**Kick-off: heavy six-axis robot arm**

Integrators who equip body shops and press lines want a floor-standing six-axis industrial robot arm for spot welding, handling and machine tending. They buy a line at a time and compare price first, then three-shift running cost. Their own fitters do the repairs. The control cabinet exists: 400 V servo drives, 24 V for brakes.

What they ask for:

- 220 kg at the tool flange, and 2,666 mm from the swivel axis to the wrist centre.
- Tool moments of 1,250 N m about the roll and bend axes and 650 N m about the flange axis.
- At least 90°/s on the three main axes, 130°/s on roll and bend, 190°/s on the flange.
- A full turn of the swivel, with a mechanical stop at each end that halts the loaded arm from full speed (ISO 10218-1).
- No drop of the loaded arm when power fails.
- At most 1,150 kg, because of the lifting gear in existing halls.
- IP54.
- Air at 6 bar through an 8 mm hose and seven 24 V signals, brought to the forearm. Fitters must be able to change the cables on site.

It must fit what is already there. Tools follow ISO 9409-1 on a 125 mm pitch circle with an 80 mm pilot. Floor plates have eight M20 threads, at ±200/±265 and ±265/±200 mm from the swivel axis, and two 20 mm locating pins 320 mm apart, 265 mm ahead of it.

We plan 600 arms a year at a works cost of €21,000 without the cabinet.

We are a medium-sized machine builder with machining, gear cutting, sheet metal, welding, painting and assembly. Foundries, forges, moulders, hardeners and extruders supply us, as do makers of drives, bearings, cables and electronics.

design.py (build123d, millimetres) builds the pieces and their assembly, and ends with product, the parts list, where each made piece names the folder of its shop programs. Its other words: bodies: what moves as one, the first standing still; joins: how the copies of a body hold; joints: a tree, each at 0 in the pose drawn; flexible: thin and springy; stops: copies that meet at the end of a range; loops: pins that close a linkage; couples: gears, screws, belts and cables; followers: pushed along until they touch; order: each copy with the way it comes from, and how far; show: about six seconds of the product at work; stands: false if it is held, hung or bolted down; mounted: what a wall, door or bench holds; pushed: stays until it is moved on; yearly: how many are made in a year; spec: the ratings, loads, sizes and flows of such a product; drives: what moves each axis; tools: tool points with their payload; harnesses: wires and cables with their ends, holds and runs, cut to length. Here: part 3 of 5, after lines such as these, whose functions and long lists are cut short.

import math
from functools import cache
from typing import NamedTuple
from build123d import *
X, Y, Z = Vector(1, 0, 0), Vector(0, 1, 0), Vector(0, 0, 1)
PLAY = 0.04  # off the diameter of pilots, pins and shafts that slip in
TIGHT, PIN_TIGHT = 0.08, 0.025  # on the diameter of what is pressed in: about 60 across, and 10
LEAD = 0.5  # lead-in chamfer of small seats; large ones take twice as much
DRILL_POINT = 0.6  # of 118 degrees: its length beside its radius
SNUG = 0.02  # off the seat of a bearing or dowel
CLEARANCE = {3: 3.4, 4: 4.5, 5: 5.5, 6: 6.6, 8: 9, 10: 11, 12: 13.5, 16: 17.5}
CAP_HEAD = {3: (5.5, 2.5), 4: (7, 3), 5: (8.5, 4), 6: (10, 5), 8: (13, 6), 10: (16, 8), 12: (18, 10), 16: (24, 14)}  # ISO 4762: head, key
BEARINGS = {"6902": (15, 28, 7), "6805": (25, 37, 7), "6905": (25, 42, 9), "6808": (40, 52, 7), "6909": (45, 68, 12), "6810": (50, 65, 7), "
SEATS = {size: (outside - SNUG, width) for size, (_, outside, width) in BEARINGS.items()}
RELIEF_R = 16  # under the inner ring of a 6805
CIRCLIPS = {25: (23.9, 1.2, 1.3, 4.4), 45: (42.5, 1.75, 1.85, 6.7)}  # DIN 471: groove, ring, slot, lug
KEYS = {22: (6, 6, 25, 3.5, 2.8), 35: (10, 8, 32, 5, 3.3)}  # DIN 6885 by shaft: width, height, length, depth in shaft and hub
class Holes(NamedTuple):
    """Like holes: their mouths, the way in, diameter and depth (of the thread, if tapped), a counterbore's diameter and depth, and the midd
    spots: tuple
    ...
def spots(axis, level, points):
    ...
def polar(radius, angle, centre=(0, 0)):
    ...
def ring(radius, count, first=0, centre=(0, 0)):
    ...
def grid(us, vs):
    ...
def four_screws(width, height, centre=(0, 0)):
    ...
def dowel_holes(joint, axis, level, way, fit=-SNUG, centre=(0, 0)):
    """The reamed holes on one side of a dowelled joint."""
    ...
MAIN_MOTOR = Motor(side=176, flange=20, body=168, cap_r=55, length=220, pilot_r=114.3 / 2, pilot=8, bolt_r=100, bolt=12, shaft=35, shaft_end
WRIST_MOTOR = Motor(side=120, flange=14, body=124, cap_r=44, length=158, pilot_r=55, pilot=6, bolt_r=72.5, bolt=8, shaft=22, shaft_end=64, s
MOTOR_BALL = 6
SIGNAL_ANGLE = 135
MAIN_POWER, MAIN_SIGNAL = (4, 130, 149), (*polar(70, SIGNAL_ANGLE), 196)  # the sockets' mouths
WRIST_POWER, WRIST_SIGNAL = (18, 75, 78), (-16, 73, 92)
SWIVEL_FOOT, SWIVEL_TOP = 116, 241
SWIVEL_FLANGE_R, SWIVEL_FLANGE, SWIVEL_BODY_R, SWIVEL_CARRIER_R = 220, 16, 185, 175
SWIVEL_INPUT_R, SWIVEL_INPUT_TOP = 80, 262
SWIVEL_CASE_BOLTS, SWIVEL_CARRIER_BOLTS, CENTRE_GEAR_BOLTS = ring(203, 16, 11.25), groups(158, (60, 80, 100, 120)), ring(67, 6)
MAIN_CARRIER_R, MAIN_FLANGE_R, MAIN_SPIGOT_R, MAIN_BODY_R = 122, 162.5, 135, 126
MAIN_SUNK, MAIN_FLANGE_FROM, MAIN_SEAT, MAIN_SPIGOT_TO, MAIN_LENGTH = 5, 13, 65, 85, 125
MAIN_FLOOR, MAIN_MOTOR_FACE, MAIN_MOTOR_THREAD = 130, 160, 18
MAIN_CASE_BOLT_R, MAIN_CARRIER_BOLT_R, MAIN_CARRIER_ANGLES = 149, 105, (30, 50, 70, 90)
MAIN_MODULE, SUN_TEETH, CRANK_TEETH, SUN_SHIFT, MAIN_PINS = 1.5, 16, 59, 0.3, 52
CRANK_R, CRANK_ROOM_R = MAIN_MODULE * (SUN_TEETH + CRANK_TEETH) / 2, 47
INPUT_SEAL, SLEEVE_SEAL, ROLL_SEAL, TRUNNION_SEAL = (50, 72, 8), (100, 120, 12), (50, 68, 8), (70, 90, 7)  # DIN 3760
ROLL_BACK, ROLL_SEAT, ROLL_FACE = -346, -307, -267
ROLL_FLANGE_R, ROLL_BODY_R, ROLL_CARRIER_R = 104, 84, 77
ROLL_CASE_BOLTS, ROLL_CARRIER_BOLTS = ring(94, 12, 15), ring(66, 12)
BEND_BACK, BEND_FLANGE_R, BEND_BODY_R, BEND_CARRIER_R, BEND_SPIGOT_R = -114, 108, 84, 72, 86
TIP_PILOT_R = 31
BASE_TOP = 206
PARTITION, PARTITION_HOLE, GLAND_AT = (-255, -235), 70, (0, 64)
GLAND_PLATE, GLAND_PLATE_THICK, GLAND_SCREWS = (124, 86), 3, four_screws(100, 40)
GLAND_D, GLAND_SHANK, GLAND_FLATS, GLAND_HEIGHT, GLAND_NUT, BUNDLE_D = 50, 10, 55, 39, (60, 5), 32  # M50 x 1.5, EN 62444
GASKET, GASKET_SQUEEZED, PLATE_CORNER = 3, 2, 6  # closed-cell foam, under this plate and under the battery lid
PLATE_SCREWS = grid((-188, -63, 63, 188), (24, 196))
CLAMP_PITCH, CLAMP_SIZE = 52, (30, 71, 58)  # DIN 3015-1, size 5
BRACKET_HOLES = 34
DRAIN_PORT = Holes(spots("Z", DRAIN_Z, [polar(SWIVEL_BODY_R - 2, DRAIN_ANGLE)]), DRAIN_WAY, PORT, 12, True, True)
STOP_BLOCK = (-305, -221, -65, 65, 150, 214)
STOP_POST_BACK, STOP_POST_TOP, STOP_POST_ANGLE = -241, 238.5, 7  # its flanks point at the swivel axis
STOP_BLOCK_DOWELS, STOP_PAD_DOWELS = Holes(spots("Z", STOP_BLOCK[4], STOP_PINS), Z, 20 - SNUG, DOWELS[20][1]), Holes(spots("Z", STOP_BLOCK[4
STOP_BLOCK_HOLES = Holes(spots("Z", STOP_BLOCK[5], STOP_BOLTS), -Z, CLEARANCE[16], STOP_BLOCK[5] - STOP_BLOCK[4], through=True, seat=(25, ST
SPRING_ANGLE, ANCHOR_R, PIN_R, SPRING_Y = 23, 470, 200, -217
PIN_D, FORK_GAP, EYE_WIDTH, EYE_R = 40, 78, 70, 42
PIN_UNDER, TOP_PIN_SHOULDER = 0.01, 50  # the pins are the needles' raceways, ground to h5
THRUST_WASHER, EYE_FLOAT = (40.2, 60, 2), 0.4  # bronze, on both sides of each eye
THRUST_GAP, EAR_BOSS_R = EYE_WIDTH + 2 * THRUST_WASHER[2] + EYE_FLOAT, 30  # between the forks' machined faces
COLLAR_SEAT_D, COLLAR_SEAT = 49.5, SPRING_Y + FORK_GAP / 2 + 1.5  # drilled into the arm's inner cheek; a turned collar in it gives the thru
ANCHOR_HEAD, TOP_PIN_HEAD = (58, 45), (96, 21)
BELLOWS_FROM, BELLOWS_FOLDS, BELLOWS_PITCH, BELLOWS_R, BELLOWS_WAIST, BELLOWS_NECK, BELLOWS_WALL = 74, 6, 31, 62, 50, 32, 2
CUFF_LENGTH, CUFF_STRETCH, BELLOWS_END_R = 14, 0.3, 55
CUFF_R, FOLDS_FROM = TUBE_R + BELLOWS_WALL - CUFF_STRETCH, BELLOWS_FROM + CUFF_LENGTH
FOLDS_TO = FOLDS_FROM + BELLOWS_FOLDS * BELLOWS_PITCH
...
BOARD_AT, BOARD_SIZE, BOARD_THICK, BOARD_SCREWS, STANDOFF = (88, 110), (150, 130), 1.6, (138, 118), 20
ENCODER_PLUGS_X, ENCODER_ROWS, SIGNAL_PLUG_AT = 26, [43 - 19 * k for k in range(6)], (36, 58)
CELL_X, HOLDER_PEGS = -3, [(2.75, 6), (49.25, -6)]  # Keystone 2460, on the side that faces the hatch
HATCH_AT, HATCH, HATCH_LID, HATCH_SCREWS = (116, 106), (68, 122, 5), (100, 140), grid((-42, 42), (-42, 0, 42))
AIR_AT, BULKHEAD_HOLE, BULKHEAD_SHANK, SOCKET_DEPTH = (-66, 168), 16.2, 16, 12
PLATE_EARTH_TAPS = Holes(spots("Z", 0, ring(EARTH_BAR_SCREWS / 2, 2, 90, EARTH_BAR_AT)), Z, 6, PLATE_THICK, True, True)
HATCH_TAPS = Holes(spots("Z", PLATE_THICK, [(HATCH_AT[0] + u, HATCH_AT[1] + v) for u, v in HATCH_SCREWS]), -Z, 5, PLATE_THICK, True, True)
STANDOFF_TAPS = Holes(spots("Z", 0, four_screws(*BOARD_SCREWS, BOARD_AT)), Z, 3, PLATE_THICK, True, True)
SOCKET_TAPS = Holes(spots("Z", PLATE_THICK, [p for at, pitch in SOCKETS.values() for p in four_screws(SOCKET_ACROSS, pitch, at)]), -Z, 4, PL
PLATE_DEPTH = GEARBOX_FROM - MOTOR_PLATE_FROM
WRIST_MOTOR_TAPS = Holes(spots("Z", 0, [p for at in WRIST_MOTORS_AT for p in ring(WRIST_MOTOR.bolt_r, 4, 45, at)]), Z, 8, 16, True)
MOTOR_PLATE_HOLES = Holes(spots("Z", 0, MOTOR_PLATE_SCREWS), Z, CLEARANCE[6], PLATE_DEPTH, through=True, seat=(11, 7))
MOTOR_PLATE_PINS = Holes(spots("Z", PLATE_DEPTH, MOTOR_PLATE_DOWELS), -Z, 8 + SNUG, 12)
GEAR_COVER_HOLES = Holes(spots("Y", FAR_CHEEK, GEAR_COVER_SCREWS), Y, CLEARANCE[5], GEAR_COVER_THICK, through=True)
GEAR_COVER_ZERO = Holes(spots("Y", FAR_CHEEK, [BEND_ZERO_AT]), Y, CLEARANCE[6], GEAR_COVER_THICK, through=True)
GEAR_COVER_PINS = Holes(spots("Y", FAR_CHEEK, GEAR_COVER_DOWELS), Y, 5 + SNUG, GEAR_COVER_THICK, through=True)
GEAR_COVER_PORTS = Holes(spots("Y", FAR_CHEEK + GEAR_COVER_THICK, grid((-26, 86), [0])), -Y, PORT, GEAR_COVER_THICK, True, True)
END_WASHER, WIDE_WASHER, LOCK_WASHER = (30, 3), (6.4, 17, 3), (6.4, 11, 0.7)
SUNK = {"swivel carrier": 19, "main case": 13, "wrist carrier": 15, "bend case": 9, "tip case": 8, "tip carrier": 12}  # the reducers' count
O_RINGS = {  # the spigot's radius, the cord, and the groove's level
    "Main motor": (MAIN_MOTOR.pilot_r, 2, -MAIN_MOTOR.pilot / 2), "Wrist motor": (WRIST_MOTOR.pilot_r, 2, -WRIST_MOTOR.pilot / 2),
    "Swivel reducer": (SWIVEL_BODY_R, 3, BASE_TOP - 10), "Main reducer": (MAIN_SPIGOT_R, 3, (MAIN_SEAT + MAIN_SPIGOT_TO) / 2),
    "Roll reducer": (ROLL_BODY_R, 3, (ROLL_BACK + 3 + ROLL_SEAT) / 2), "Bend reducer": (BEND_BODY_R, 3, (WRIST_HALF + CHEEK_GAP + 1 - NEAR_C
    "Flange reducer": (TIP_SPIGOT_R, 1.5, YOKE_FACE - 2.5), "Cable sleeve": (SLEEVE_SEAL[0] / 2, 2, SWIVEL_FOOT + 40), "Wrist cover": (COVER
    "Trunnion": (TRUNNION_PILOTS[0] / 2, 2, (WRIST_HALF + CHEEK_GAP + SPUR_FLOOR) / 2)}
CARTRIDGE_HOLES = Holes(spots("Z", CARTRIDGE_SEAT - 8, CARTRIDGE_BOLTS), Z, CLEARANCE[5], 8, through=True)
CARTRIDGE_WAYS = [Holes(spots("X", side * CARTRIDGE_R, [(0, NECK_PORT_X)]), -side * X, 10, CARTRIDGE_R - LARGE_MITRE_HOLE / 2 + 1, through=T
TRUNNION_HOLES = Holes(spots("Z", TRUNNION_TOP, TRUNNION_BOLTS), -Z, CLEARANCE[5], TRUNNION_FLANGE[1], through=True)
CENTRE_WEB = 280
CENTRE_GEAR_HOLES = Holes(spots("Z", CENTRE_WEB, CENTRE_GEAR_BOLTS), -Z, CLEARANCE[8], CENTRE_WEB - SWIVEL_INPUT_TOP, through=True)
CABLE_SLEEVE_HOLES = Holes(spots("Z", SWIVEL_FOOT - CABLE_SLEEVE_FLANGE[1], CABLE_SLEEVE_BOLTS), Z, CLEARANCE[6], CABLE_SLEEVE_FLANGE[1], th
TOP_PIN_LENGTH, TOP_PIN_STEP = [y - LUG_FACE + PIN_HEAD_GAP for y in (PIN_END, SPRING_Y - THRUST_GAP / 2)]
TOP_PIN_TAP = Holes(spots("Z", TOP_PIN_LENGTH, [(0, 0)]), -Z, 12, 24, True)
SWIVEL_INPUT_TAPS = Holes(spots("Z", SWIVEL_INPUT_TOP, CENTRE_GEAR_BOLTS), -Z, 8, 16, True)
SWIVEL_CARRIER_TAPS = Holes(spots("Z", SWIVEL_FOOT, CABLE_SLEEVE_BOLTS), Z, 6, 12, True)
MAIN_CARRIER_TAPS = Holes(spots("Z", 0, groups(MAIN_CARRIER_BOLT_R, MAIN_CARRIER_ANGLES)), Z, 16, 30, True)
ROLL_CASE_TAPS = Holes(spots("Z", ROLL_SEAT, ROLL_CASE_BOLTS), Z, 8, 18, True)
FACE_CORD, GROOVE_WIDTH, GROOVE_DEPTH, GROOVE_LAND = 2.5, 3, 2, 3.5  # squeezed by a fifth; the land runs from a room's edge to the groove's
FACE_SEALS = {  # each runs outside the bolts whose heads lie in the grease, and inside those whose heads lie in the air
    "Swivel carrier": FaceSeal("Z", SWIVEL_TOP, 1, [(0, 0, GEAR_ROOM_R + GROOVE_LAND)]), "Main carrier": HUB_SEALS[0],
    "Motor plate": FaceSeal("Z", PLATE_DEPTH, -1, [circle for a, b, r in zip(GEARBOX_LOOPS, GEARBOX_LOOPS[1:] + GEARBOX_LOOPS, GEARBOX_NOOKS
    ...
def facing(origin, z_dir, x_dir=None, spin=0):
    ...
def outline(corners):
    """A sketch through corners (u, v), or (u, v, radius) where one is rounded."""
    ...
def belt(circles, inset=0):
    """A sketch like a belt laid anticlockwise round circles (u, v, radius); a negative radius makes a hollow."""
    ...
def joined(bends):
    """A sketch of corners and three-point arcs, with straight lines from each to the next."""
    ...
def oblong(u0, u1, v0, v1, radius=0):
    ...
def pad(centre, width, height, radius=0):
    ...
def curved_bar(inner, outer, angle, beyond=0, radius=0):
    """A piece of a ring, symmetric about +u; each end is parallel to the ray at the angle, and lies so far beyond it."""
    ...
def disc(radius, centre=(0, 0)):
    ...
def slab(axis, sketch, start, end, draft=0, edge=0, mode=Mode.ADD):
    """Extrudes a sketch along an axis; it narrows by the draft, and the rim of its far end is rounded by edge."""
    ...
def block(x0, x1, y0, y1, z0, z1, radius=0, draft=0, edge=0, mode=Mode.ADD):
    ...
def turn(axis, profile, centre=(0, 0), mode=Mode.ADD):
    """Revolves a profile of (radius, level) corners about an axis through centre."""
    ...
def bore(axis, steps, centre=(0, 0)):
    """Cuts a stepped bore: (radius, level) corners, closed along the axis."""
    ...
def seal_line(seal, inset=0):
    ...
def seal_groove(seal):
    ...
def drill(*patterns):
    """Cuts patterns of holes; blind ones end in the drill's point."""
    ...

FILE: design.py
def cover_section(grow=0):
    """The domed cover from its sealing face up; grow adds stock to that face."""
    sag = COVER_CROWN - COVER_RIM
    sphere = (BEND_FLANGE_R ** 2 + sag ** 2) / (2 * sag)
    crown = lambda r, drop: Vector(r, COVER_CROWN - drop - sphere + math.sqrt(sphere ** 2 - r ** 2))
    return joined([[Vector(COVER_ROOM_R + 0.5, -grow)], [Vector(BEND_FLANGE_R, -grow)], [Vector(BEND_FLANGE_R - 0.3, COVER_RIM - 2)],
                   [crown(r, 0) for r in (BEND_FLANGE_R - 2.5, 50, 0)], [crown(r, COVER_WALL) for r in (0, 50, COVER_ROOM_R)]])


def cover_seat():
    """The corners of the O-ring's rebate and of the pilot behind it."""
    return [(COVER_REBATE[0] + LEAD, 0), (COVER_REBATE[0], LEAD), COVER_REBATE, (COVER_PILOT[0], COVER_REBATE[1]), COVER_PILOT]


def make_wrist_cover():
    with BuildPart() as cover:
        revolve(Plane.XZ * cover_section(), Axis.Z)
        bore("Z", cover_seat())
        drill(COVER_TAPS, COVER_PORT)
        drill(COVER_WAY)
    return cover.part


# ================================================================ turned pieces and gears
class Section(NamedTuple):
    """A turned piece: the (radius, z) corners of its outside and of its bore, both with z rising."""
    outside: list
    inside: list = ()


def stepped(start, *steps, inside=False, lead=LEAD):
    """Corners along steps of (diameter, up to z); each edge that stands out has a lead-in chamfer, but for those of a circlip's groove."""
    way, corners = -1 if inside else 1, []
    lengths = [b[1] - a for a, b in zip([start] + [s[1] for s in steps], steps)]
    for k, (d, end) in enumerate(steps):
        r = d / 2
        for z, other, turn_in in ((start, k - 1, 1), (end, k + 1, -1)):
            free = not 0 <= other < len(steps) or (way * (d - steps[other][0]) > 2 * lead + 0.4 and not is_groove(steps, lengths, other, way))
            corners += [(r - way * lead, z), (r, z + turn_in * lead)][::turn_in] if free and lengths[k] > 3 * lead else [(r, z)]
        start = end
    return corners


def is_groove(steps, lengths, k, way):
    return 0 < k < len(steps) - 1 and lengths[k] < 7 and all(way * (steps[j][0] - steps[k][0]) > 0 for j in (k - 1, k + 1))


def bored(start, *steps, lead=LEAD):
    return stepped(start, *steps, inside=True, lead=lead)


def turned(section):
    inside = section.inside or [(0, section.outside[0][1]), (0, section.outside[-1][1])]
    corners = section.outside + inside[::-1]
    turn("Z", [c for c, following in zip(corners, corners[1:] + corners) if c != following])


def circlip_groove(d, level):
    groove, _, slot, _ = CIRCLIPS[d]
    return [(d, level), (groove, level + slot)]


def half_tooth(module, teeth, radius, backlash):
    """Half the angle of a 20 degree involute tooth at a radius."""
    pitch, pressure = module * teeth / 2, math.radians(20)
    roll = math.acos(min(1, pitch * math.cos(pressure) / radius))
    return math.degrees((math.pi * module / 2 - backlash) / (2 * pitch) + math.tan(pressure) - pressure - math.tan(roll) + roll)


def tip_d(module, teeth):
    return module * (teeth + 2)


class Teeth(NamedTuple):
    module: float
    teeth: int
    start: float
    end: float
    backlash: float = BACKLASH
    shift: float = 0


def toothed(module, teeth, root, tip, thinned):
    """A sketch of involute teeth between two radii; a tooth stands on +x."""
    foot, bends = max(root, module * teeth / 2 * math.cos(math.radians(20))), []
    for k in range(teeth):
        for side in (-1, 1):
            at = lambda r: Vector(polar(r, 360 * k / teeth + side * half_tooth(module, teeth, r, thinned)))
            flank = [[at(r) for r in (tip, foot + 0.4 * (tip - foot), foot)][::side]] + [[at(root)]] * (foot > root)
            bends += flank[::side]
    return joined(bends)


def cut_teeth(gear):
    """Cuts the gaps of a spur gear or of an outer spline."""
    module, teeth, start, end, backlash, shift = gear
    pitch, thinned = module * teeth / 2, backlash - 2 * shift * module * math.tan(math.radians(20))
    root, tip = pitch + (shift - 1.25) * module, pitch + (shift + 1.05) * module
    slab("Z", Face(disc(tip + 1).outer_wire(), [toothed(module, teeth, root, tip, thinned).outer_wire()]), start, end, mode=Mode.SUBTRACT)


def spline(teeth, start, end):
    return Teeth(1, teeth, start, end, SPLINE_PLAY)


def spline_bore(teeth):
    """The section of an inner spline of module 1."""
    return toothed(1, teeth, teeth / 2 - 1.1, teeth / 2 + 1.1, 0)


def cut_spline_bore(teeth, start, end):
    slab("Z", spline_bore(teeth), start, end, mode=Mode.SUBTRACT)


def cut_keyway(shaft, start, end):
    width, *_, depth = KEYS[shaft]
    block(0, shaft / 2 + depth, -width / 2, width / 2, start, end, mode=Mode.SUBTRACT)


def motor_socket(floor, mouth):
    """The steps of a main input gear's blind bore, with chip room for the broach."""
    return [(MAIN_MOTOR.shaft + 8, floor + 6), (MAIN_MOTOR.shaft, mouth)]


INPUT_FLOOR, SWIVEL_INPUT_FLOOR = MAIN_MOTOR_FACE - MAIN_MOTOR.shaft_end, SWIVEL_MOTOR_FACE - MAIN_MOTOR.shaft_end
SUN = Teeth(MAIN_MODULE, SUN_TEETH, SUN_FROM, SUN_TO, shift=SUN_SHIFT)
SWIVEL_PINION = Teeth(SWIVEL_MODULE, SWIVEL_PINION_TEETH, CENTRE_FROM - 2, CENTRE_TO + 2)
CENTRE_WHEEL = Teeth(SWIVEL_MODULE, CENTRE_TEETH, CENTRE_FROM, CENTRE_TO)
ROLL_PINION = Teeth(WRIST_MODULE, ROLL_PINION_TEETH, ROLL_PINION_TO - WHEEL_WIDTH - 2, ROLL_PINION_TO, WRIST_BACKLASH)
WRIST_PINION = Teeth(WRIST_MODULE, WRIST_PINION_TEETH, PINION_FROM, PINION_FROM + WHEEL_WIDTH + 1, WRIST_BACKLASH)
ROLL_WHEEL = Teeth(WRIST_MODULE, ROLL_WHEEL_TEETH, ROLL_WHEEL_AT, ROLL_WHEEL_AT + WHEEL_WIDTH, WRIST_BACKLASH)
BEND_WHEEL = Teeth(WRIST_MODULE, WRIST_WHEEL_TEETH, BEND_WHEEL_AT, BEND_WHEEL_AT + WHEEL_WIDTH, WRIST_BACKLASH)
FLANGE_WHEEL = Teeth(WRIST_MODULE, WRIST_WHEEL_TEETH, FLANGE_WHEEL_AT, FLANGE_WHEEL_AT + WHEEL_WIDTH, WRIST_BACKLASH)
STEM_SPUR = Teeth(WRIST_MODULE, STEM_TEETH, SPUR_FROM, SPUR_TO, WRIST_BACKLASH)
IDLER = Teeth(WRIST_MODULE, IDLER_TEETH, SPUR_FROM - 1, SPUR_TO + 1, WRIST_BACKLASH)


def blank(gear):
    return tip_d(gear.module, gear.teeth + 2 * gear.shift), gear.end


def input_gear_section():
    return Section(stepped(SUN_FROM, blank(SUN), (21, SLEEVE_FROM), (INPUT_SEAL[0], SLEEVE_TO)), bored(SUN_FROM, (10, INPUT_FLOOR), *motor_socket(INPUT_FLOOR, SLEEVE_TO)))


def make_input_gear():
    with BuildPart() as gear:
        turned(input_gear_section())
        cut_teeth(SUN)
        cut_keyway(MAIN_MOTOR.shaft, INPUT_FLOOR + 3, SLEEVE_TO)
    return gear.part


def swivel_pinion_section():
    foot, top = PINION_FLOOR - BEARINGS["6805"][2], SWIVEL_MOTOR_FACE - 10
    return Section(stepped(foot, (25, PINION_FLOOR), (29, SWIVEL_PINION.start), blank(SWIVEL_PINION), (50, top)), bored(foot, (15, foot + 10), (9, SWIVEL_INPUT_FLOOR), *motor_socket(SWIVEL_INPUT_FLOOR, top)))


def make_swivel_pinion():
    with BuildPart() as gear:
        turned(swivel_pinion_section())
        cut_teeth(SWIVEL_PINION)
        cut_keyway(MAIN_MOTOR.shaft, SWIVEL_INPUT_FLOOR + 3, SWIVEL_MOTOR_FACE)
    return gear.part


def centre_gear_section():
    foot = SWIVEL_INPUT_TOP - 6
    return Section(stepped(foot, (180, CENTRE_FROM), blank(CENTRE_WHEEL)), bored(foot, (2 * SWIVEL_INPUT_R, SWIVEL_INPUT_TOP), (106, CENTRE_WEB), (236, CENTRE_TO)))


def make_centre_gear():
    with BuildPart() as gear:
        turned(centre_gear_section())
        drill(CENTRE_GEAR_HOLES)
        cut_teeth(CENTRE_WHEEL)
    return gear.part


def roll_pinion_section():
    return Section(stepped(PINION_FROM, (2 * PINION_HUB_R, ROLL_PINION.start), blank(ROLL_PINION)), bored(PINION_FROM, (WRIST_MOTOR.shaft, ROLL_PINION_TO)))


def make_roll_pinion():
    with BuildPart() as gear:
        turned(roll_pinion_section())
        cut_teeth(ROLL_PINION)
        cut_keyway(WRIST_MOTOR.shaft, PINION_FROM, ROLL_PINION_TO)
    return gear.part


def wrist_pinion_section():
    return Section(stepped(PINION_FROM, blank(WRIST_PINION), (2 * PINION_HUB_R + 4, PINION_TO)), bored(PINION_FROM, (WRIST_MOTOR.shaft, PINION_TO)))


def make_wrist_pinion():
    with BuildPart() as gear:
        turned(wrist_pinion_section())
        cut_teeth(WRIST_PINION)
        cut_keyway(WRIST_MOTOR.shaft, PINION_FROM, PINION_TO)
    return gear.part


def roll_wheel_section():
    end, seat, journal = SHAFT_FROM["roll"], ROLL_WHEEL_AT + BEARINGS["6810"][2], BEARINGS["6812"][0]
    outside = stepped(ROLL_WHEEL_AT, blank(ROLL_WHEEL), (84, GEARBOX_FLOOR - 6), (66, GEARBOX_FLOOR), (journal, end))
    return Section(outside, bored(ROLL_WHEEL_AT, (SEATS["6810"][0], seat), (60, seat + 2), (54, BEND_TAIL_AT - 12), (SEATS["6808"][0], BEND_TAIL_AT + SEATS["6808"][1]),
                                  (49, end + shaft_spline("roll").start - 1), (SHAFTS["roll"][0] - 2, end)))


def bend_wheel_section():
    end, seat = SHAFT_FROM["bend"], BEND_WHEEL_AT + BEARINGS["6805"][2]
    return Section(stepped(BEND_WHEEL_AT, blank(BEND_WHEEL), (55, ROLL_WHEEL_AT), (50, ROLL_WHEEL_AT + BEARINGS["6810"][2]), (44, BEND_TAIL_AT - 1), (BEARINGS["6808"][0], end)),
                   bored(BEND_WHEEL_AT, (SEATS["6805"][0], seat), (33, end + shaft_spline("bend").start - 1), (SHAFTS["bend"][0] - 2, end)))


def flange_wheel_section():
    start, end = GEARBOX_FROM - BEARINGS["6805"][2], SHAFT_FROM["flange"]
    return Section(stepped(start, (25, GEARBOX_FROM + WHEEL_FLOAT), (29, FLANGE_WHEEL_AT), blank(FLANGE_WHEEL), (29, BEND_WHEEL_AT), (25, end)),
                   bored(start, (19, end + shaft_spline("flange").start - 1), (SHAFTS["flange"][0] - 2, end)))


def wheel(section, gear, shaft):
    with BuildPart() as part:
        turned(section)
        cut_spline_bore(SHAFTS[shaft][0], section.inside[0][1], SHAFT_FROM[shaft])
        cut_teeth(gear)
    return part.part


def make_roll_wheel():
    return wheel(roll_wheel_section(), ROLL_WHEEL, "roll")


def make_bend_wheel():
    return wheel(bend_wheel_section(), BEND_WHEEL, "bend")


def make_flange_wheel():
    return wheel(flange_wheel_section(), FLANGE_WHEEL, "flange")


def shaft_spline(shaft, shoulder=0):
    return spline(SHAFTS[shaft][0], shoulder - SPLINE_RELIEF - SPLINE_LENGTHS[shaft], shoulder - SPLINE_RELIEF)


def shaft_d(shaft, under):
    return tip_d(1, SHAFTS[shaft][0]) - under * (shaft in GUIDES)


def weld_end(shaft, seam):
    """The corners of a collar's end and of its spigot. The collar is bevelled, so that the weld takes the tube's whole wall; the seam is dressed flush."""
    tube, tip = SHAFTS[shaft][1], shaft_d(shaft, GUIDE_PASSAGE) / 2
    root, inner = tube / 2 + WELD_ROOT, stepped(seam, (tube - 0.1, seam + STUB_SPIGOT))[2:]
    return [(tip, seam - tip + root), (root, seam), (inner[0][0], seam), *inner]


def stub_section(shaft):
    """The splined end of a drive shaft: spline, the hob's run-out, collar and spigot."""
    teeth, _, hole = SHAFTS[shaft]
    splined, seam, tip, neck = shaft_spline(shaft), STUB_COLLARS[shaft], shaft_d(shaft, GUIDE_PASSAGE) / 2, teeth / 2 - 1.3
    nose = [(tip - SPLINE_NOSE, splined.start), (tip, splined.start + 2 * SPLINE_NOSE), (tip, splined.end - LEAD), (tip - LEAD, splined.end), (neck, splined.end), (neck, 0)]
    track = ROLL_SEAL[0] / 2
    collar = [(track - SEAL_RAMP[0], 0), (track, SEAL_RAMP[1]), (track, SEAL_TRACK), (tip, SEAL_TRACK + SEAL_RAMP[1])] if shaft == "roll" else [(tip - LEAD, 0), (tip, LEAD)]
    seat = [(GUIDES["bend"][1], STUB_SEAT)] * (shaft == "roll")
    return Section([*nose, *collar, *weld_end(shaft, seam)], bored(splined.start, *seat, (hole, seam + STUB_SPIGOT), lead=0.3) if hole else ())


STUB_SEAT = shaft_spline("roll").start + GUIDES["bend"][2] + 1


def stub(shaft):
    with BuildPart() as part:
        turned(stub_section(shaft))
        cut_teeth(shaft_spline(shaft))
    return part.part


def guide_sleeve_section():
    """It lies about z = 0, and its bush comes from +z."""
    (inside, outside, length), passage, end = GUIDES["flange"], SHAFTS["bend"][2], weld_end("bend", GUIDE_SLEEVE / 2)
    half = end[-1][1]
    seat = bored(-half, (passage, -length / 2 - 5), (inside + 1.5, -length / 2), (outside, length / 2), lead=0.3)[:-1]
    return Section([(r, -z) for r, z in reversed(end)] + end, seat + bored(length / 2 + 2, (passage, half), lead=0.3)[1:])


def make_bend_shaft_sleeve():
    return plain(guide_sleeve_section())


def shaft_length(shaft):
    """Of a shaft's tube; the bend shaft has two."""
    between = SHAFT_TO[shaft] - SHAFT_FROM[shaft] - 2 * STUB_COLLARS[shaft]
    return (between - GUIDE_SLEEVE) / 2 if shaft == "bend" else between


def shaft_tube(shaft):
    return make_ring(SHAFTS[shaft][1], shaft_d(shaft, GUIDE_PLAY), shaft_length(shaft))


def make_roll_stub():
    return stub("roll")


def make_bend_stub():
    return stub("bend")


def make_flange_stub():
    return stub("flange")


def make_roll_shaft():
    return shaft_tube("roll")


def make_bend_shaft():
    return shaft_tube("bend")


def make_flange_shaft():
    return shaft_tube("flange")


STEM_SPLINE = shaft_spline("flange", SMALL_MITRE.end - 4)
COVER_BEARING_AT = SPUR_TO + 3
JOURNAL_END = COVER_BEARING_AT + BEARINGS["6902"][2]
STEM_HOLE = Holes(spots("Z", JOURNAL_END, [(0, 0)]), -Z, CLEARANCE[6], JOURNAL_END - STEM_SPLINE.start, through=True, seat=(11, 19))  # a tie bolt makes one shaft of stem and mitre gear


def stem_spur_section():
    return Section(stepped(STEM_SPLINE.start, blank(STEM_SPLINE), (SMALL_MITRE.spline - 2.6, SMALL_MITRE.end), (24, SPUR_FROM), blank(STEM_SPUR), (19, COVER_BEARING_AT - STEM_FLOAT), (15, JOURNAL_END)))


def make_stem_spur_gear():
    with BuildPart() as gear:
        turned(stem_spur_section())
        drill(STEM_HOLE)
        cut_teeth(STEM_SPLINE)
        cut_teeth(STEM_SPUR)
    return gear.part


def idler_section():
    return Section(stepped(IDLER.start, blank(IDLER)), bored(IDLER.start, (34, SPUR_FROM), (SEATS["6805"][0], IDLER.end)))


def make_idler_gear():
    with BuildPart() as gear:
        turned(idler_section())
        cut_teeth(IDLER)
    return gear.part


def plain(section, *patterns):
    with BuildPart() as part:
        turned(section)
        if patterns:
            drill(*patterns)
    return part.part


def idler_pin_section():
    return Section(stepped(WRIST_HALF + CHEEK_GAP, (IDLER_HOLE.d + PIN_TIGHT, SPUR_FLOOR), (IDLER_PIN_D + 4, SPUR_FROM), *circlip_groove(IDLER_PIN_D, SPUR_TO), (IDLER_PIN_D - PLAY, JOURNAL_END - 1)))


def make_idler_pin():
    return plain(idler_pin_section())


def mitre_cone(mitre):
    """The length of the pitch cone."""
    return MITRE_MODULE * mitre.teeth / math.sqrt(2)


def mitre_section(mitre):
    pitch, rise = MITRE_MODULE * mitre.teeth / 2, MITRE_ADDENDUM / math.sqrt(2)
    toe = 1 - mitre.face / mitre_cone(mitre)
    journal = BEARINGS[mitre.bearing][0]
    crown = ((pitch + rise) * toe, (pitch - rise) * toe)
    steps = [*circlip_groove(journal, mitre.seat_end()), (journal - 0.2, mitre.end)] if mitre.rows > 1 else [(journal, mitre.seat_end() + 1), (journal - 3, mitre.end)]
    hub = stepped(mitre.back, (journal + 4, mitre.shoulder - SHIM), *steps)
    outside = [(crown[0] + 0.6, crown[1] + 0.5), (pitch + rise, pitch - rise), (2 * pitch - mitre.back, mitre.back), (journal / 2 + 2, mitre.back), *hub[2:]]
    nest = {SMALL_MITRE: [], FLANGE_MITRE: [(19, mitre.spline_from())], LARGE_MITRE: [(34, mitre.spline_from())],
            BEND_MITRE: [(SEATS["6805"][0], FLANGE_MITRE.seat_end()), (34, mitre.spline_from())]}[mitre]
    return Section(outside, [(crown[0] - 0.5, crown[1] + 0.5), (2 * pitch * toe - mitre.front, mitre.front), *bored(mitre.front, *nest, (mitre.spline - 2, mitre.end))])


def mitre_gap(mitre, distance):
    """The section of a tooth gap at a distance from the apex, with the pitch cone at its origin: the back cone's involute down both flanks, and a round root."""
    shrink, virtual = distance / mitre_cone(mitre), mitre.teeth * math.sqrt(2)
    pitch, right = MITRE_MODULE * virtual / 2, []
    for share in (-1, -0.6, 0, 0.6, 1.25):
        radius = pitch + share * MITRE_ADDENDUM
        across, wide = polar(radius, 180 / virtual - half_tooth(MITRE_MODULE, virtual, radius, WRIST_BACKLASH))
        right.append(Vector(wide, across - pitch) * shrink)
    left = [Vector(-at.X, at.Y) for at in reversed(right)]
    return joined([right[:3], right[2:], left[:3], left[2:], [left[-1], Vector(0, right[0].Y - MITRE_ROOT * right[0].X), right[0]]])


def mitre_plane(distance):
    """The plane square to the pitch cone's line that lies toward +x."""
    return Plane(Vector(1, 0, 1).normalized() * distance, x_dir=-Y, z_dir=Vector(1, 0, 1))


def mitre_gear(mitre):
    sections = [mitre_plane(distance) * mitre_gap(mitre, distance) for distance in (mitre_cone(mitre) - mitre.face - 1, mitre_cone(mitre) + 1)]
    with BuildPart() as gap:
        loft(sections, ruled=True)
    with BuildPart() as gear:
        turned(mitre_section(mitre))
        cut_spline_bore(mitre.spline, mitre.front, mitre.end)
        with PolarLocations(0, mitre.teeth, 180 / mitre.teeth):
            add(gap.part, mode=Mode.SUBTRACT)
    return gear.part


def make_small_mitre_gear():
    return mitre_gear(SMALL_MITRE)

def make_large_mitre_gear():
    return mitre_gear(LARGE_MITRE)


def make_flange_mitre_gear():
    return mitre_gear(FLANGE_MITRE)


def make_bend_mitre_gear():
    return mitre_gear(BEND_MITRE)


def spacer_section(shaft, length):
    return Section(stepped(0, (shaft + 4.5, length), lead=0.3), bored(0, (shaft + 0.2, length), lead=0.3))


SPACERS = {"long": (25, FLANGE_MITRE.spacer), "large": (45, BEND_MITRE.spacer), "pinion": (WRIST_MOTOR.shaft, PINION_FROM - WRIST_MOTOR.pilot - 1)}


def shim(mitre):
    journal = BEARINGS[mitre.bearing][0]
    return make_ring(journal + 0.3, journal + 5, SHIM)


def make_small_shim():
    return shim(SMALL_MITRE)


def make_large_shim():
    return shim(BEND_MITRE)


def make_long_spacer():
    return plain(spacer_section(*SPACERS["long"]))


def make_large_spacer():
    return plain(spacer_section(*SPACERS["large"]))


def make_pinion_spacer():
    return plain(spacer_section(*SPACERS["pinion"]))


def cartridge_section():
    start, end = CARTRIDGE_SEAT - 8, -BEND_MITRE.shoulder
    return Section(stepped(start, (2 * CARTRIDGE_FLANGE_R - 1, CARTRIDGE_SEAT), (2 * CARTRIDGE_PILOT_R - PLAY, CARTRIDGE_PILOT_TO), (2 * CARTRIDGE_R, end)),
                   bored(start, (LARGE_MITRE_HOLE, -BEND_MITRE.seat_end()), (SEATS[BEND_MITRE.bearing][0], end)))


def make_bearing_cartridge():
    return plain(cartridge_section(), CARTRIDGE_HOLES, *CARTRIDGE_WAYS)


def trunnion_section():
    (small, large), (radius, cord, level) = [d + SNUG for d in TRUNNION_PILOTS], O_RINGS["Trunnion"]
    _, (floor, start), (_, end), _ = o_ring_groove(radius, level, cord)
    outside = stepped(TRUNNION_FROM, (TRUNNION_SEAL[0] - PLAY / 2, WRIST_HALF + CHEEK_GAP - 1), (small, start), (2 * floor, end), (small, SPUR_FLOOR + 0.5), (large, TRUNNION_SEAT), (TRUNNION_FLANGE[0], TRUNNION_TOP))
    ramp = [(outside[1][0] - 1, TRUNNION_FROM), (outside[1][0], TRUNNION_FROM + 2)]  # for the seal's lip
    return Section(ramp + outside[2:], bored(TRUNNION_FROM, (TRUNNION_BORE, TRUNNION_TOP)))


def make_trunnion():
    with BuildPart() as trunnion:
        turned(trunnion_section())
        slab("Z", disc(TRUNNION_NOTCH_R, (IDLER_X, 0)), SPUR_FLOOR, TRUNNION_TOP, mode=Mode.SUBTRACT)
        drill(TRUNNION_HOLES)
    return trunnion.part


def cable_sleeve_section():
    start, (radius, cord, level) = SWIVEL_FOOT - CABLE_SLEEVE_FLANGE[1], O_RINGS["Cable sleeve"]
    outside = stepped(start, (2 * CABLE_SLEEVE_FLANGE[0] - 1, SWIVEL_FOOT), (2 * radius - PLAY, CABLE_SLEEVE_TOP), lead=1.5)
    return Section(outside[:-2] + o_ring_groove(radius, level, cord) + outside[-2:], bored(start, (CABLE_SLEEVE_BORE, CABLE_SLEEVE_TOP), lead=2.5))


def make_cable_sleeve():
    return plain(cable_sleeve_section(), CABLE_SLEEVE_HOLES)


# ================================================================ turned pieces that show
def anchor_pin_section():
    return Section(stepped(-ANCHOR_HEAD[1], (ANCHOR_HEAD[0], -KEEPER_THICK - 0.4), (KEEPER_NECK, 0), (PIN_D - PIN_UNDER, 2 * EAR_THICK + FORK_GAP), lead=1))


def make_anchor_pin():
    return plain(anchor_pin_section())


def top_pin_section():
    cone, shoulder, r = PIN_END - PIN_FLOOR, (TOP_PIN_SHOULDER - PIN_UNDER) / 2, (PIN_D - PIN_UNDER) / 2
    shank = [(shoulder, 0), (shoulder, TOP_PIN_STEP - LEAD), (shoulder - LEAD, TOP_PIN_STEP), (r, TOP_PIN_STEP), (r, TOP_PIN_LENGTH - cone - 2)]
    point = [(PIN_D / 2 - 1, TOP_PIN_LENGTH - cone + DRILL_POINT), (PIN_D / 2 - cone / DRILL_POINT, TOP_PIN_LENGTH)]
    return Section(stepped(-TOP_PIN_HEAD[1], (TOP_PIN_HEAD[0], 0), lead=2) + shank + point)


def make_top_pin():
    return plain(top_pin_section(), TOP_PIN_TAP)


def thrust_collar_section():
    """Its thrust face lies on z = 0, and its cone in the drilled seat."""
    seat, hole = COLLAR_SEAT_D / 2, THRUST_WASHER[0] / 2
    rim, tip = [(r, COLLAR_SEAT - SPRING_Y - THRUST_GAP / 2 + DRILL_POINT * (seat - r)) for r in (seat - 0.25, PIN_D / 2 + 1)]
    return Section([(rim[0], 0), rim, tip], [(hole, 0), (hole, tip[1])])


def make_thrust_collar():
    return plain(thrust_collar_section())


def tool_flange_section():
    floor, r = FLANGE_THICK - FLANGE_PILOT_DEPTH, FLANGE_PILOT / 2
    return Section(stepped(0, (2 * FLANGE_R, FLANGE_THICK), lead=1.5), [(TIP_PILOT_R + LEAD, 0), (TIP_PILOT_R, LEAD), (TIP_PILOT_R, FLANGE_RECESS), (0, FLANGE_RECESS), (0, floor), (r, floor), (r, FLANGE_THICK - 1), (r + 1, FLANGE_THICK)])


def make_tool_flange():
    with BuildPart() as flange:
        turned(tool_flange_section())
        seal_groove(FACE_SEALS["Flange carrier"])
        drill(TOOL_TAPS, TOOL_DOWELS, FLANGE_TAPS, FLANGE_DOWEL, FLANGE_PORT, FLANGE_ZERO[1])
    return flange.part


def bellows_line(inset):
    """The bellows' outside, or its inside at an inset of one wall: (radius, distance from the anchor), from the neck on the rod to the cuff on the tube."""
    folds = [(r, FOLDS_FROM + BELLOWS_PITCH * (k + part), bend) for k in range(BELLOWS_FOLDS) for r, part, bend in ((BELLOWS_R + 2.5, 0.5, 6), (BELLOWS_WAIST - 1.5, 1, 4))]
    corners = [(BELLOWS_NECK, BELLOWS_FROM), (BELLOWS_NECK, FOLDS_FROM, 2), (BELLOWS_END_R, FOLDS_FROM, 4), *folds[:-1], (CUFF_R, FOLDS_TO, 4), (CUFF_R, FOLDS_TO + CUFF_LENGTH)]
    inward = [Vector(a[1] - b[1], b[0] - a[0]).normalized() for a, b in zip(corners, corners[1:])]
    line = []
    for corner, before, after in zip(corners, inward[:1] + inward, inward + inward[-1:]):
        at = Vector(corner[:2]) + (before + after) * (inset / (1 + before.dot(after)))
        line.append((at.X, at.Y, *[bend - math.copysign(inset, before.cross(after).Z) for bend in corner[2:]]))
    return line


def make_bellows():
    with BuildPart() as bellows:
        turn("Z", bellows_line(0) + bellows_line(BELLOWS_WALL)[::-1])
        slab("Z", disc(VENT_HOLE / 2, VENT_AT), FOLDS_FROM, FOLDS_FROM + BELLOWS_WALL, mode=Mode.SUBTRACT)
    return bellows.part


# ================================================================ milled plates
def make_motor_plate():
    outside, width = SEATS["6805"]
    with BuildPart() as plate:
        slab("Z", outline(MOTOR_PLATE), 0, PLATE_DEPTH)
        for centre, radius in zip(WRIST_MOTORS_AT, PINION_ROOMS):
            r, depth = WRIST_MOTOR.pilot_r, WRIST_MOTOR.pilot + 1
            bore("Z", [(r + LEAD, 0), (r, LEAD), (r, depth), (radius - 3, depth), (radius - 3, PLATE_DEPTH)], centre)
        floor = PLATE_DEPTH - width
        bore("Z", [(outside / 2 + LEAD, PLATE_DEPTH), (outside / 2, PLATE_DEPTH - LEAD), (outside / 2, floor), (RELIEF_R, floor), (RELIEF_R, floor - 2)], FOREARM_AT)
        seal_groove(FACE_SEALS["Motor plate"])
        drill(WRIST_MOTOR_TAPS, MOTOR_PLATE_HOLES, MOTOR_PLATE_PINS)
    return plate.part


def make_gear_cover():
    r, pin = SEATS["6902"][0] / 2, IDLER_PIN_D / 2
    with BuildPart() as cover:
        slab("Y", belt(GEAR_COVER), FAR_CHEEK, FAR_CHEEK + GEAR_COVER_THICK)
        for x in (0, TIP_APEX):
            bore("Y", [(r + LEAD, FAR_CHEEK), (r, FAR_CHEEK + LEAD), (r, JOURNAL_END), (12, JOURNAL_END), (12, JOURNAL_END + 0.5)], (x, 0))
        bore("Y", [(pin + LEAD, FAR_CHEEK), (pin, FAR_CHEEK + LEAD), (pin, JOURNAL_END)], (IDLER_X, 0))
        seal_groove(FACE_SEALS["Gear cover"])
        drill(GEAR_COVER_HOLES, GEAR_COVER_PINS, GEAR_COVER_PORTS, GEAR_COVER_ZERO)
    return cover.part


def stop_post():
    slope = math.tan(math.radians(STOP_POST_ANGLE))
    return outline([(x, side * slope * x) for x, side in ((STOP_BLOCK[1], 1), (STOP_BLOCK[1], -1), (STOP_POST_BACK, -1), (STOP_POST_BACK, 1))])


def make_stop_block():
    with BuildPart() as stop:
        block(*STOP_BLOCK)
        slab("Z", stop_post(), STOP_BLOCK[5], STOP_POST_TOP)
        drill(STOP_BLOCK_HOLES, STOP_BLOCK_DOWELS)
    return stop.part


def dog_body():
    return curved_bar(DOG_TRACK[0] + DOG_PLAY, DOG_TRACK[1] - DOG_PLAY, CRUSH_ANGLE, -CRUSH_TUBE[2] / 2, 2)


def dog_nose():
    return curved_bar(*DOG_NOSE, DOG_NOSE_ANGLE, 0, 1)


def make_stop_dog():
    with BuildPart() as dog:
        slab("Z", dog_body(), DOG_FLOOR + DOG_PLAY, DOG_ROOF - DOG_PLAY)
        slab("Z", dog_nose(), DOG_NOSE_FROM, DOG_FLOOR + DOG_PLAY)
    return dog.part


def make_crush_tube():
    d, wall, length = CRUSH_TUBE
    return make_ring(d - 2 * wall, d, length)


# ================================================================ sheet metal
def cut_circles(centres, d):
    with Locations(*centres):
        Circle(d / 2, mode=Mode.SUBTRACT)


def make_hub_cover():
    with BuildPart() as cover:
        with BuildSketch():
            Circle(HUB_COVER_R)
            Circle(HUB_COVER_HOLE, mode=Mode.SUBTRACT)
            cut_circles(HUB_COVER_SCREWS, CLEARANCE[5])
            cut_circles([polar(POCKET_R - 2, a) for a in RIM_BOSSES["elbow"]], 44)
        extrude(amount=HUB_COVER_THICK)
    return cover.part


def make_box_lid():
    _, _, y0, y1, z0, z1 = ELBOW_BOX
    with BuildPart() as lid:
        with BuildSketch():
            add(oblong(y0 + LID_MARGIN, y1 - LID_MARGIN, z0 + LID_MARGIN, z1 - LID_MARGIN, 3))
            cut_circles(LID_SCREWS, CLEARANCE[5])
        extrude(amount=LID_THICK)
    return lid.part


def screwed_plate(size, screw_holes, screw, thick, opening=None):
    with BuildPart() as plate:
        with BuildSketch():
            RectangleRounded(*size, PLATE_CORNER)
            cut_circles(screw_holes, CLEARANCE[screw])
            if opening:
                add(opening, mode=Mode.SUBTRACT)
        extrude(amount=thick)
    return plate.part


def make_battery_lid():
    return screwed_plate(HATCH_LID, HATCH_SCREWS, 5, LID_THICK)


def make_lid_gasket():
    return screwed_plate(HATCH_LID, HATCH_SCREWS, 5, GASKET, pad((0, 0), *HATCH))


def make_gland_plate():
    return screwed_plate(GLAND_PLATE, GLAND_SCREWS, 6, GLAND_PLATE_THICK, disc(GLAND_D / 2 + 0.15))


def make_gland_gasket():
    return screwed_plate(GLAND_PLATE, GLAND_SCREWS, 6, GASKET, disc(PARTITION_HOLE / 2))


def make_dog_rail():
    with BuildPart() as rail:
        with BuildSketch():
            add(curved_bar(*RAIL, RAIL_ANGLE, 0, 3))
            cut_circles(RAIL_SCREWS, CLEARANCE[5])
        extrude(amount=RAIL_THICK)
    return rail.part


def make_keeper_plate():
    with BuildPart() as keeper:
        with BuildSketch():
            add(oblong(*KEEPER, 5))
            cut_circles([(0, 0)], KEEPER_NECK + 0.6)  # a keyhole
            cut_circles([(0, KEEPER_SLIDE)], PIN_D + 1)
            cut_circles(KEEPER_SCREWS, CLEARANCE[8])
        extrude(amount=KEEPER_THICK)
    return keeper.part


def make_end_washer():
    with BuildPart() as washer:
        with BuildSketch():
            Circle(END_WASHER[0] / 2)
            cut_circles([(0, 0)], CLEARANCE[6])
        extrude(amount=END_WASHER[1])
    return washer.part


def connector_plate_blank():
    with BuildSketch() as flat:
        add(oblong(*CONNECTOR_PLATE, 8))
        for at, pitch in SOCKETS.values():
            add(pad(at, SOCKET_CUTOUT[0], pitch + SOCKET_CUTOUT[1], 2), mode=Mode.SUBTRACT)
        cut_circles(PLATE_SCREWS, CLEARANCE[6])
        add(pad(HATCH_AT, *HATCH), mode=Mode.SUBTRACT)
        cut_circles([AIR_AT], BULKHEAD_HOLE)
    return flat.face()


def make_connector_plate():
    with BuildPart() as plate:
        slab("Z", connector_plate_blank(), 0, PLATE_THICK)
        drill(SOCKET_TAPS, PLATE_EARTH_TAPS, HATCH_TAPS, STANDOFF_TAPS)
    return plate.part


class Bracket(NamedTuple):
    """A strip with one bend: its foot lies on z = 0 with two holes on x = 0, and its leg rises toward +x."""
    width: float
    thick: float
    radius: float
    heel: float
    foot: float
    angle: float
    leg: float
    pitch: float
    screw: int

    def on_leg(self, along):
        """A frame on the leg's upper side."""
        return Pos(self.foot, 0, self.thick + self.radius) * Rot(0, -self.angle, 0) * Pos(along, 0, -self.radius)

    def clamp_seat(self):
        return self.on_leg(self.leg - CLAMP_SIZE[0] / 2 - 2)

    def clamp_taps(self):
        seat = self.clamp_seat()
        return Holes(tuple((seat * Pos(0, y)).position for y in (-CLAMP_PITCH / 2, CLAMP_PITCH / 2)), -seat.z_axis.direction, 6, self.thick, True, True)


CABLE_BRACKET = Bracket(width=72, thick=6, radius=6, heel=18, foot=24, angle=50, leg=130, pitch=BRACKET_HOLES, screw=8)
MAST_BRACKET = CABLE_BRACKET._replace(angle=65, leg=260)  # holds the harness high, so that 0.6 m of it rise through the swivel
SERVICE_BRACKET = Bracket(width=60, thick=3, radius=3, heel=10, foot=23, angle=90, leg=38, pitch=SERVICE_PITCH, screw=5)
SERVICE_ON_BRACKET = SERVICE_BRACKET.on_leg(OUTLET_ON_LEG)


def bent_strip(strip):
    centre, outer = (strip.foot, strip.thick + strip.radius), strip.thick + strip.radius
    arc = lambda r: [Vector(polar(r, -90 + strip.angle * k / 2, centre)) for k in range(3)]
    rise = Vector(polar(strip.leg, strip.angle))
    side = joined([[Vector(-strip.heel, 0)], arc(outer), [arc(outer)[2] + rise], [arc(strip.radius)[2] + rise], arc(strip.radius)[::-1], [Vector(-strip.heel, strip.thick)]])
    slab("Y", side, -strip.width / 2, strip.width / 2)
    drill(Holes(spots("Z", 0, grid([0], (-strip.pitch / 2, strip.pitch / 2))), Z, CLEARANCE[strip.screw], strip.thick, through=True))


def clamp_bracket(strip):
    with BuildPart() as bracket:
        bent_strip(strip)
        drill(strip.clamp_taps())
    return bracket.part


def make_cable_bracket():
    return clamp_bracket(CABLE_BRACKET)


def make_mast_bracket():
    return clamp_bracket(MAST_BRACKET)


def make_service_bracket():
    mouths = tuple((SERVICE_ON_BRACKET * Pos(0, y)).position for y in (-SERVICE_PITCH / 2, SERVICE_PITCH / 2))
    with BuildPart() as bracket:
        bent_strip(SERVICE_BRACKET)
        drill(Holes(mouths, X, BULKHEAD_HOLE, SERVICE_BRACKET.thick, through=True))
    return bracket.part


def make_battery_board():
    with BuildPart() as board:
        with BuildSketch():
            Rectangle(*BOARD_SIZE)
            cut_circles(four_screws(*BOARD_SCREWS), 3.2)
            cut_circles([(CELL_X - x, row + y) for row in ENCODER_ROWS for x, y in HOLDER_PEGS], 2.6)
        extrude(amount=BOARD_THICK)
    return board.part


# ================================================================ bought units
def o_ring_groove(radius, level, cord):
    """The corners of a groove in a spigot, with z rising."""
    floor, half = radius - 0.8 * cord, 0.62 * cord
    return [(radius - PLAY / 2, level - half), (floor, level - half), (floor, level + half), (radius - PLAY / 2, level + half)]


def spigot(radius, tip, root, cord):
    """A spigot's corners from its chamfered tip to its root, with an O-ring's groove half way."""
    way = 1 if root > tip else -1
    return [(radius - LEAD, tip), (radius - PLAY / 2, tip + way * LEAD), *o_ring_groove(radius, (tip + root) / 2, cord)[::way], (radius - PLAY / 2, root)]


def make_o_ring(kind):
    radius, cord, _ = O_RINGS[kind]
    with BuildPart() as seal:
        Torus(radius - 0.4 * cord, cord / 2)
    return seal.part


def make_face_ring(kind):
    line = seal_line(FACE_SEALS[kind])
    with BuildPart() as seal:
        with BuildSketch(Plane(line @ 0, x_dir=Z, z_dir=line % 0)):
            Circle(FACE_CORD / 2)
        sweep(path=line)
    return seal.part


def motor_levels(motor):
    """The rotor's radius, and where its magnets start and end and the brake starts and ends."""
    return round(0.25 * motor.side), motor.flange + 4, motor.body - 44, motor.body - 34, motor.body - 6


def motor_bearings(motor):
    return MOTOR_BALL, motor.body - 39


def ball_row(radius, ball, level=0):
    """The corners round a row of balls in their cage, from its inner side."""
    return ring(ball / 2 / math.cos(math.pi / 8), 8, 202.5, (radius, level))


def make_motor_balls(motor):
    with BuildPart() as balls:
        turn("Z", ball_row(motor.shaft / 2 + 4.03 + MOTOR_BALL / 2, MOTOR_BALL))
    return balls.part


def make_motor(motor):
    core, start, end, brake_from, brake_to = motor_levels(motor)
    half, journal, notch = motor.side / 2, motor.shaft / 2 + 4.03, motor.bolt_r / math.sqrt(2) - motor.bolt - 1
    with BuildPart() as housing:
        slab("Z", pad((0, 0), motor.side, motor.side, motor.bolt), 0, motor.flange)
        with BuildSketch(Plane.XY.offset(motor.flange)) as body:
            Rectangle(motor.side - 2, 2 * notch)
            Rectangle(2 * notch, motor.side - 2)
            fillet(body.vertices(), 5)
        extrude(amount=motor.body - motor.flange)
        fillet(housing.faces().sort_by(Axis.Z)[-1].edges(), 3)
        with BuildSketch(Plane.XY.offset(start + 4)):  # cooling grooves
            with PolarLocations(half, 4):
                with GridLocations(0, notch / 2.5, 1, 4):
                    Rectangle(10, notch / 6)
        extrude(amount=end - start - 4, mode=Mode.SUBTRACT)
        turn("Z", [(0, -motor.pilot), *spigot(motor.pilot_r, -motor.pilot, 0, 2), (0, 0)])
        if motor is MAIN_MOTOR:
            x, y, z = MAIN_POWER
            slab("Y", pad((x + 28, z), 34, 30, 4), half - 4, half + 10)
            slab("Y", disc(13, (x + 28, z)), half, y)
            slab("X", disc(15, (y, z)), x, x + 45, edge=6)
        else:
            block(-33, 35, half - 8, half + 5, 42, 74, 3)
            for (x, y, z), r in ((WRIST_POWER, 12), (WRIST_SIGNAL, 10)):
                slab("Z", disc(r, (x, y)), z, 46, edge=4)
        bore("Z", [(journal, -motor.pilot), (journal, start), (core + 0.7, start), (core + 0.7, end), (journal, end), (journal, brake_from), (core + 6, brake_from), (core + 6, brake_to), (journal, brake_to), (journal, motor.body)])
        for level in motor_bearings(motor):
            slab("Z", disc(journal + MOTOR_BALL + 0.03), level - MOTOR_BALL / 2 - 0.03, level + MOTOR_BALL / 2 + 0.03, mode=Mode.SUBTRACT)
        drill(Holes(spots("Z", 0, ring(motor.bolt_r, 4, 45)), Z, CLEARANCE[motor.bolt], motor.flange, through=True))
    return housing.part


def shaft_tap(motor):
    return Holes(spots("Z", -motor.shaft_end, [(0, 0)]), Z, motor.shaft_bolt, 3 * motor.shaft_bolt, True)


def key_place(motor):
    return facing((motor.shaft / 2 - KEYS[motor.shaft][3], 0, -motor.key_at), X, Z)


def make_rotor(motor):
    core, start, end, brake_from, brake_to = motor_levels(motor)
    r, journal, lining = (motor.shaft - PLAY / 2) / 2, motor.shaft / 2 + 4, brake_from + 6
    with BuildPart() as rotor:
        turn("Z", [(0, -motor.shaft_end), (r - 1, -motor.shaft_end), (r, 1 - motor.shaft_end), (r, -motor.pilot - 1), (journal, -motor.pilot - 1), (journal, start + 0.05), (core, start + 0.05), (core, end - 0.05), (journal, end - 0.05),
                   (journal, lining), (core, lining), (core, lining + 4), (journal, lining + 4), (journal, motor.body), (6, motor.body), (6, motor.body + 12), (24, motor.body + 12), (24, motor.body + 14), (0, motor.body + 14)])
        add(key_place(motor) * make_key(motor.shaft), mode=Mode.SUBTRACT)
        drill(shaft_tap(motor))
    return rotor.part


def make_brake(motor):
    core, _, _, start, end = motor_levels(motor)
    r = motor.shaft / 2 + 6
    with BuildPart() as brake:
        turn("Z", [(r, start), (core + 6, start), (core + 6, end), (r, end), (r, start + 10.2), (core + 1, start + 10.2), (core + 1, start + 5.8), (r, start + 5.8)])
    return brake.part


def make_encoder(motor):
    with BuildPart() as encoder:
        slab("Z", disc(motor.cap_r), motor.body, motor.length, edge=5)
        if motor is MAIN_MOTOR:
            with Locations(facing(MAIN_SIGNAL, -Vector(polar(1, SIGNAL_ANGLE)))):
                Cylinder(10, 30, align=(Align.CENTER, Align.CENTER, Align.MIN))
        bore("Z", [(28, motor.body), (28, motor.body + 18)])
    return encoder.part


def make_key(shaft):
    width, height, length, *_ = KEYS[shaft]
    with BuildPart() as key:
        with BuildSketch():
            SlotOverall(length, width)
        extrude(amount=height)
    return key.part


def raceway(radius, start, end, gap=0.0):
    """Where a reducer's case meets its carrier, with z rising: a pair of angular-contact bearings."""
    a, b, r = start + (end - start) / 5, end - (end - start) / 10, radius - PLAY / 2 + gap
    return [(r, a - 1.5), (r - 3, a + 1.5), (r - 3, b - 1.5), (r, b + 1.5)]


def reducer_case(outside, radius, start, end, cycloid, *patterns):
    race = raceway(radius, start, end, 0.05)
    with BuildPart() as case:
        turned(Section(outside, [(race[0][0], outside[0][1]), *race, (race[0][0], outside[-1][1])]))
        with BuildSketch(Plane.XY.offset(cycloid.start)):
            Circle(cycloid.radius)
            cut_circles(ring(cycloid.radius, cycloid.pins), 2 * cycloid.pin_r)
        extrude(amount=cycloid.end - cycloid.start, mode=Mode.SUBTRACT)
        drill(*patterns)
    return case.part


def carrier_outside(radius, start, end):
    r = radius - PLAY / 2
    return [(r - LEAD, start), (r, start + LEAD), *raceway(radius, start, end), (r, end - LEAD), (r - LEAD, end)]


def reducer_carrier(section, cycloid, *patterns):
    with BuildPart() as carrier:
        turned(section)
        with BuildSketch(Plane.XY.offset(cycloid.start)):
            Circle(cycloid.radius + 5)
            cut_circles(cycloid.posts, 2 * cycloid.post_r)
        extrude(amount=cycloid.end - cycloid.start, mode=Mode.SUBTRACT)
        drill(*patterns)
        if cycloid.ways:
            (places, d), start, end = cycloid.ways, section.outside[0][1], section.outside[-1][1]
            drill(Holes(spots("Z", start, places), Z, d, end - start, through=True))
    return carrier.part


def make_disc(cycloid):
    """It lies about z = 0; the main reducers have two, back to back, on three cranks."""
    pins, radius, pin_r, throw, phase, start, end, cam_r, posts, post_r, ways = cycloid
    main, lobes = cycloid is MAIN_CYCLOID, []
    for k in range(10 * (pins - 1)):
        angle = 36 * k / (pins - 1)
        pin, cam = Vector(polar(radius, angle)), Vector(polar(throw, pins * angle + phase))
        lobes.append(pin - cam - (pin - cam * pins).normalized() * (pin_r + 0.2))
    with BuildPart() as part:
        with BuildSketch():
            with BuildLine():
                Spline(*lobes, periodic=True)
            make_face()
            cut_circles(ring(CRANK_R, 3) * main + [(0, 0)], 2 * cam_r + PLAY)
            cut_circles(posts, 2 * (post_r + throw + 0.1))
            if ways:
                cut_circles(*ways)
        extrude(amount=(end - start) / (4 if main else 2) - PLAY - 0.5 * main, both=True)
    return part.part


def cam(cycloid, origin=0):
    slab("Z", disc(cycloid.cam_r, (cycloid.throw, 0)), cycloid.start + PLAY - origin, cycloid.end - PLAY - origin)


def bolt_holes(points, size, mouth, far, sunk=0):
    return Holes(spots("Z", mouth, points), Z if far > mouth else -Z, CLEARANCE[size], abs(far - mouth), through=True, seat=(CAP_HEAD[size][0] + 1.5, sunk) if sunk else None)

def make_swivel_case():
    top, dowel = BASE_TOP + SWIVEL_FLANGE, dowel_holes("swivel case", "Z", BASE_TOP, 1, SNUG)._replace(depth=SWIVEL_FLANGE, through=True)
    outside = [(SWIVEL_BODY_R - 2, SWIVEL_FOOT + 4), (SWIVEL_BODY_R - 2, BASE_TOP - 20), *spigot(SWIVEL_BODY_R, BASE_TOP - 20, BASE_TOP, 3),
               (SWIVEL_FLANGE_R, BASE_TOP), (SWIVEL_FLANGE_R, top), (SWIVEL_BODY_R, top), (SWIVEL_BODY_R, DISC_FROM - 4)]
    return reducer_case(outside, SWIVEL_CARRIER_R, SWIVEL_FOOT, SWIVEL_TOP, SWIVEL_CYCLOID, bolt_holes(SWIVEL_CASE_BOLTS, 12, top, BASE_TOP), dowel, DRAIN_PORT)


def make_swivel_carrier():
    inside = bored(SWIVEL_FOOT, (SLEEVE_SEAL[0], BASE_TOP - 30), (2 * SWIVEL_INPUT_R, SWIVEL_TOP))
    bolts = bolt_holes(SWIVEL_CARRIER_BOLTS, 16, SWIVEL_FOOT, SWIVEL_TOP, SUNK["swivel carrier"])
    return reducer_carrier(Section(carrier_outside(SWIVEL_CARRIER_R, SWIVEL_FOOT, SWIVEL_TOP), inside), SWIVEL_CYCLOID, bolts, SWIVEL_CARRIER_TAPS, dowel_holes("swivel carrier", "Z", SWIVEL_TOP, -1, SNUG))


def make_swivel_input():
    with BuildPart() as sleeve:
        turned(Section(stepped(BASE_TOP - 29, (2 * SWIVEL_INPUT_R - PLAY, SWIVEL_INPUT_TOP))))
        cam(SWIVEL_CYCLOID)
        Hole(53)
        drill(SWIVEL_INPUT_TAPS)
    return sleeve.part


def make_main_case():
    outside = [(MAIN_FLANGE_R - 1, MAIN_FLANGE_FROM), (MAIN_FLANGE_R, MAIN_FLANGE_FROM + 1), (MAIN_FLANGE_R, MAIN_SEAT), *spigot(MAIN_SPIGOT_R, MAIN_SPIGOT_TO, MAIN_SEAT, 3)[::-1],
               (MAIN_BODY_R + 2, MAIN_SPIGOT_TO), (MAIN_BODY_R + 2, MAIN_LENGTH - 7)]
    bolts = bolt_holes(ring(MAIN_CASE_BOLT_R, 16, 11.25), 12, MAIN_FLANGE_FROM, MAIN_SEAT, SUNK["main case"])
    return reducer_case(outside, MAIN_CARRIER_R, 0, MAIN_LENGTH, MAIN_CYCLOID, bolts, dowel_holes("main case", "Z", MAIN_SEAT, -1, SNUG))


def make_main_carrier():
    with BuildPart() as carrier:
        add(reducer_carrier(Section(carrier_outside(MAIN_CARRIER_R, 0, MAIN_LENGTH), [(27, 0), (27, MAIN_LENGTH)]), MAIN_CYCLOID, MAIN_CARRIER_TAPS, dowel_holes("main carrier", "Z", 0, 1, SNUG)))
        for centre in ring(CRANK_R, 3):
            bore("Z", [(CRANK_ROOM_R, 0), (CRANK_ROOM_R, SUN_TO + 1), (15, SUN_TO + 1), (15, MAIN_LENGTH)], centre)
    return carrier.part


def make_main_crank():
    gear, stage = Teeth(MAIN_MODULE, CRANK_TEETH, SUN_FROM + 1, SUN_TO - 1, shift=-SUN_SHIFT), MAIN_CYCLOID
    with BuildPart() as crank:
        turned(Section(stepped(gear.start, blank(gear), (30 - PLAY, MAIN_LENGTH - 5))))
        for way, end in ((1, stage.start), (-1, stage.end)):
            slab("Z", disc(stage.cam_r, polar(stage.throw, way * stage.phase)), end + way * PLAY, (stage.start + stage.end) / 2 - way * PLAY)
        cut_teeth(gear)
    return crank.part


def make_roll_case():
    outside = [*spigot(ROLL_BODY_R, ROLL_BACK + 3, ROLL_SEAT, 3), (ROLL_FLANGE_R - 4, ROLL_SEAT), (ROLL_FLANGE_R - 4, ROLL_SEAT + 8),
               (ROLL_FLANGE_R, ROLL_SEAT + 10), (ROLL_FLANGE_R, ROLL_FACE - 5), (ROLL_FLANGE_R - 2, ROLL_FACE - 3)]
    return reducer_case(outside, ROLL_CARRIER_R, ROLL_BACK, ROLL_FACE, ROLL_CYCLOID, ROLL_CASE_TAPS, dowel_holes("roll case", "Z", ROLL_SEAT, 1, SNUG))


def make_roll_carrier():
    pilot = CARTRIDGE_FLANGE_R - PLAY / 2
    outside = [*carrier_outside(ROLL_CARRIER_R, ROLL_BACK, ROLL_FACE), (pilot, ROLL_FACE), (pilot, ROLL_FACE + 3)]
    bolts = bolt_holes(ROLL_CARRIER_BOLTS, 10, ROLL_BACK, ROLL_FACE, SUNK["wrist carrier"])
    return reducer_carrier(Section(outside, bored(ROLL_BACK, (60, ROLL_FACE - 13), (40, ROLL_FACE + 3))), ROLL_CYCLOID, bolts, dowel_holes("roll carrier", "Z", ROLL_FACE, -1, SNUG))
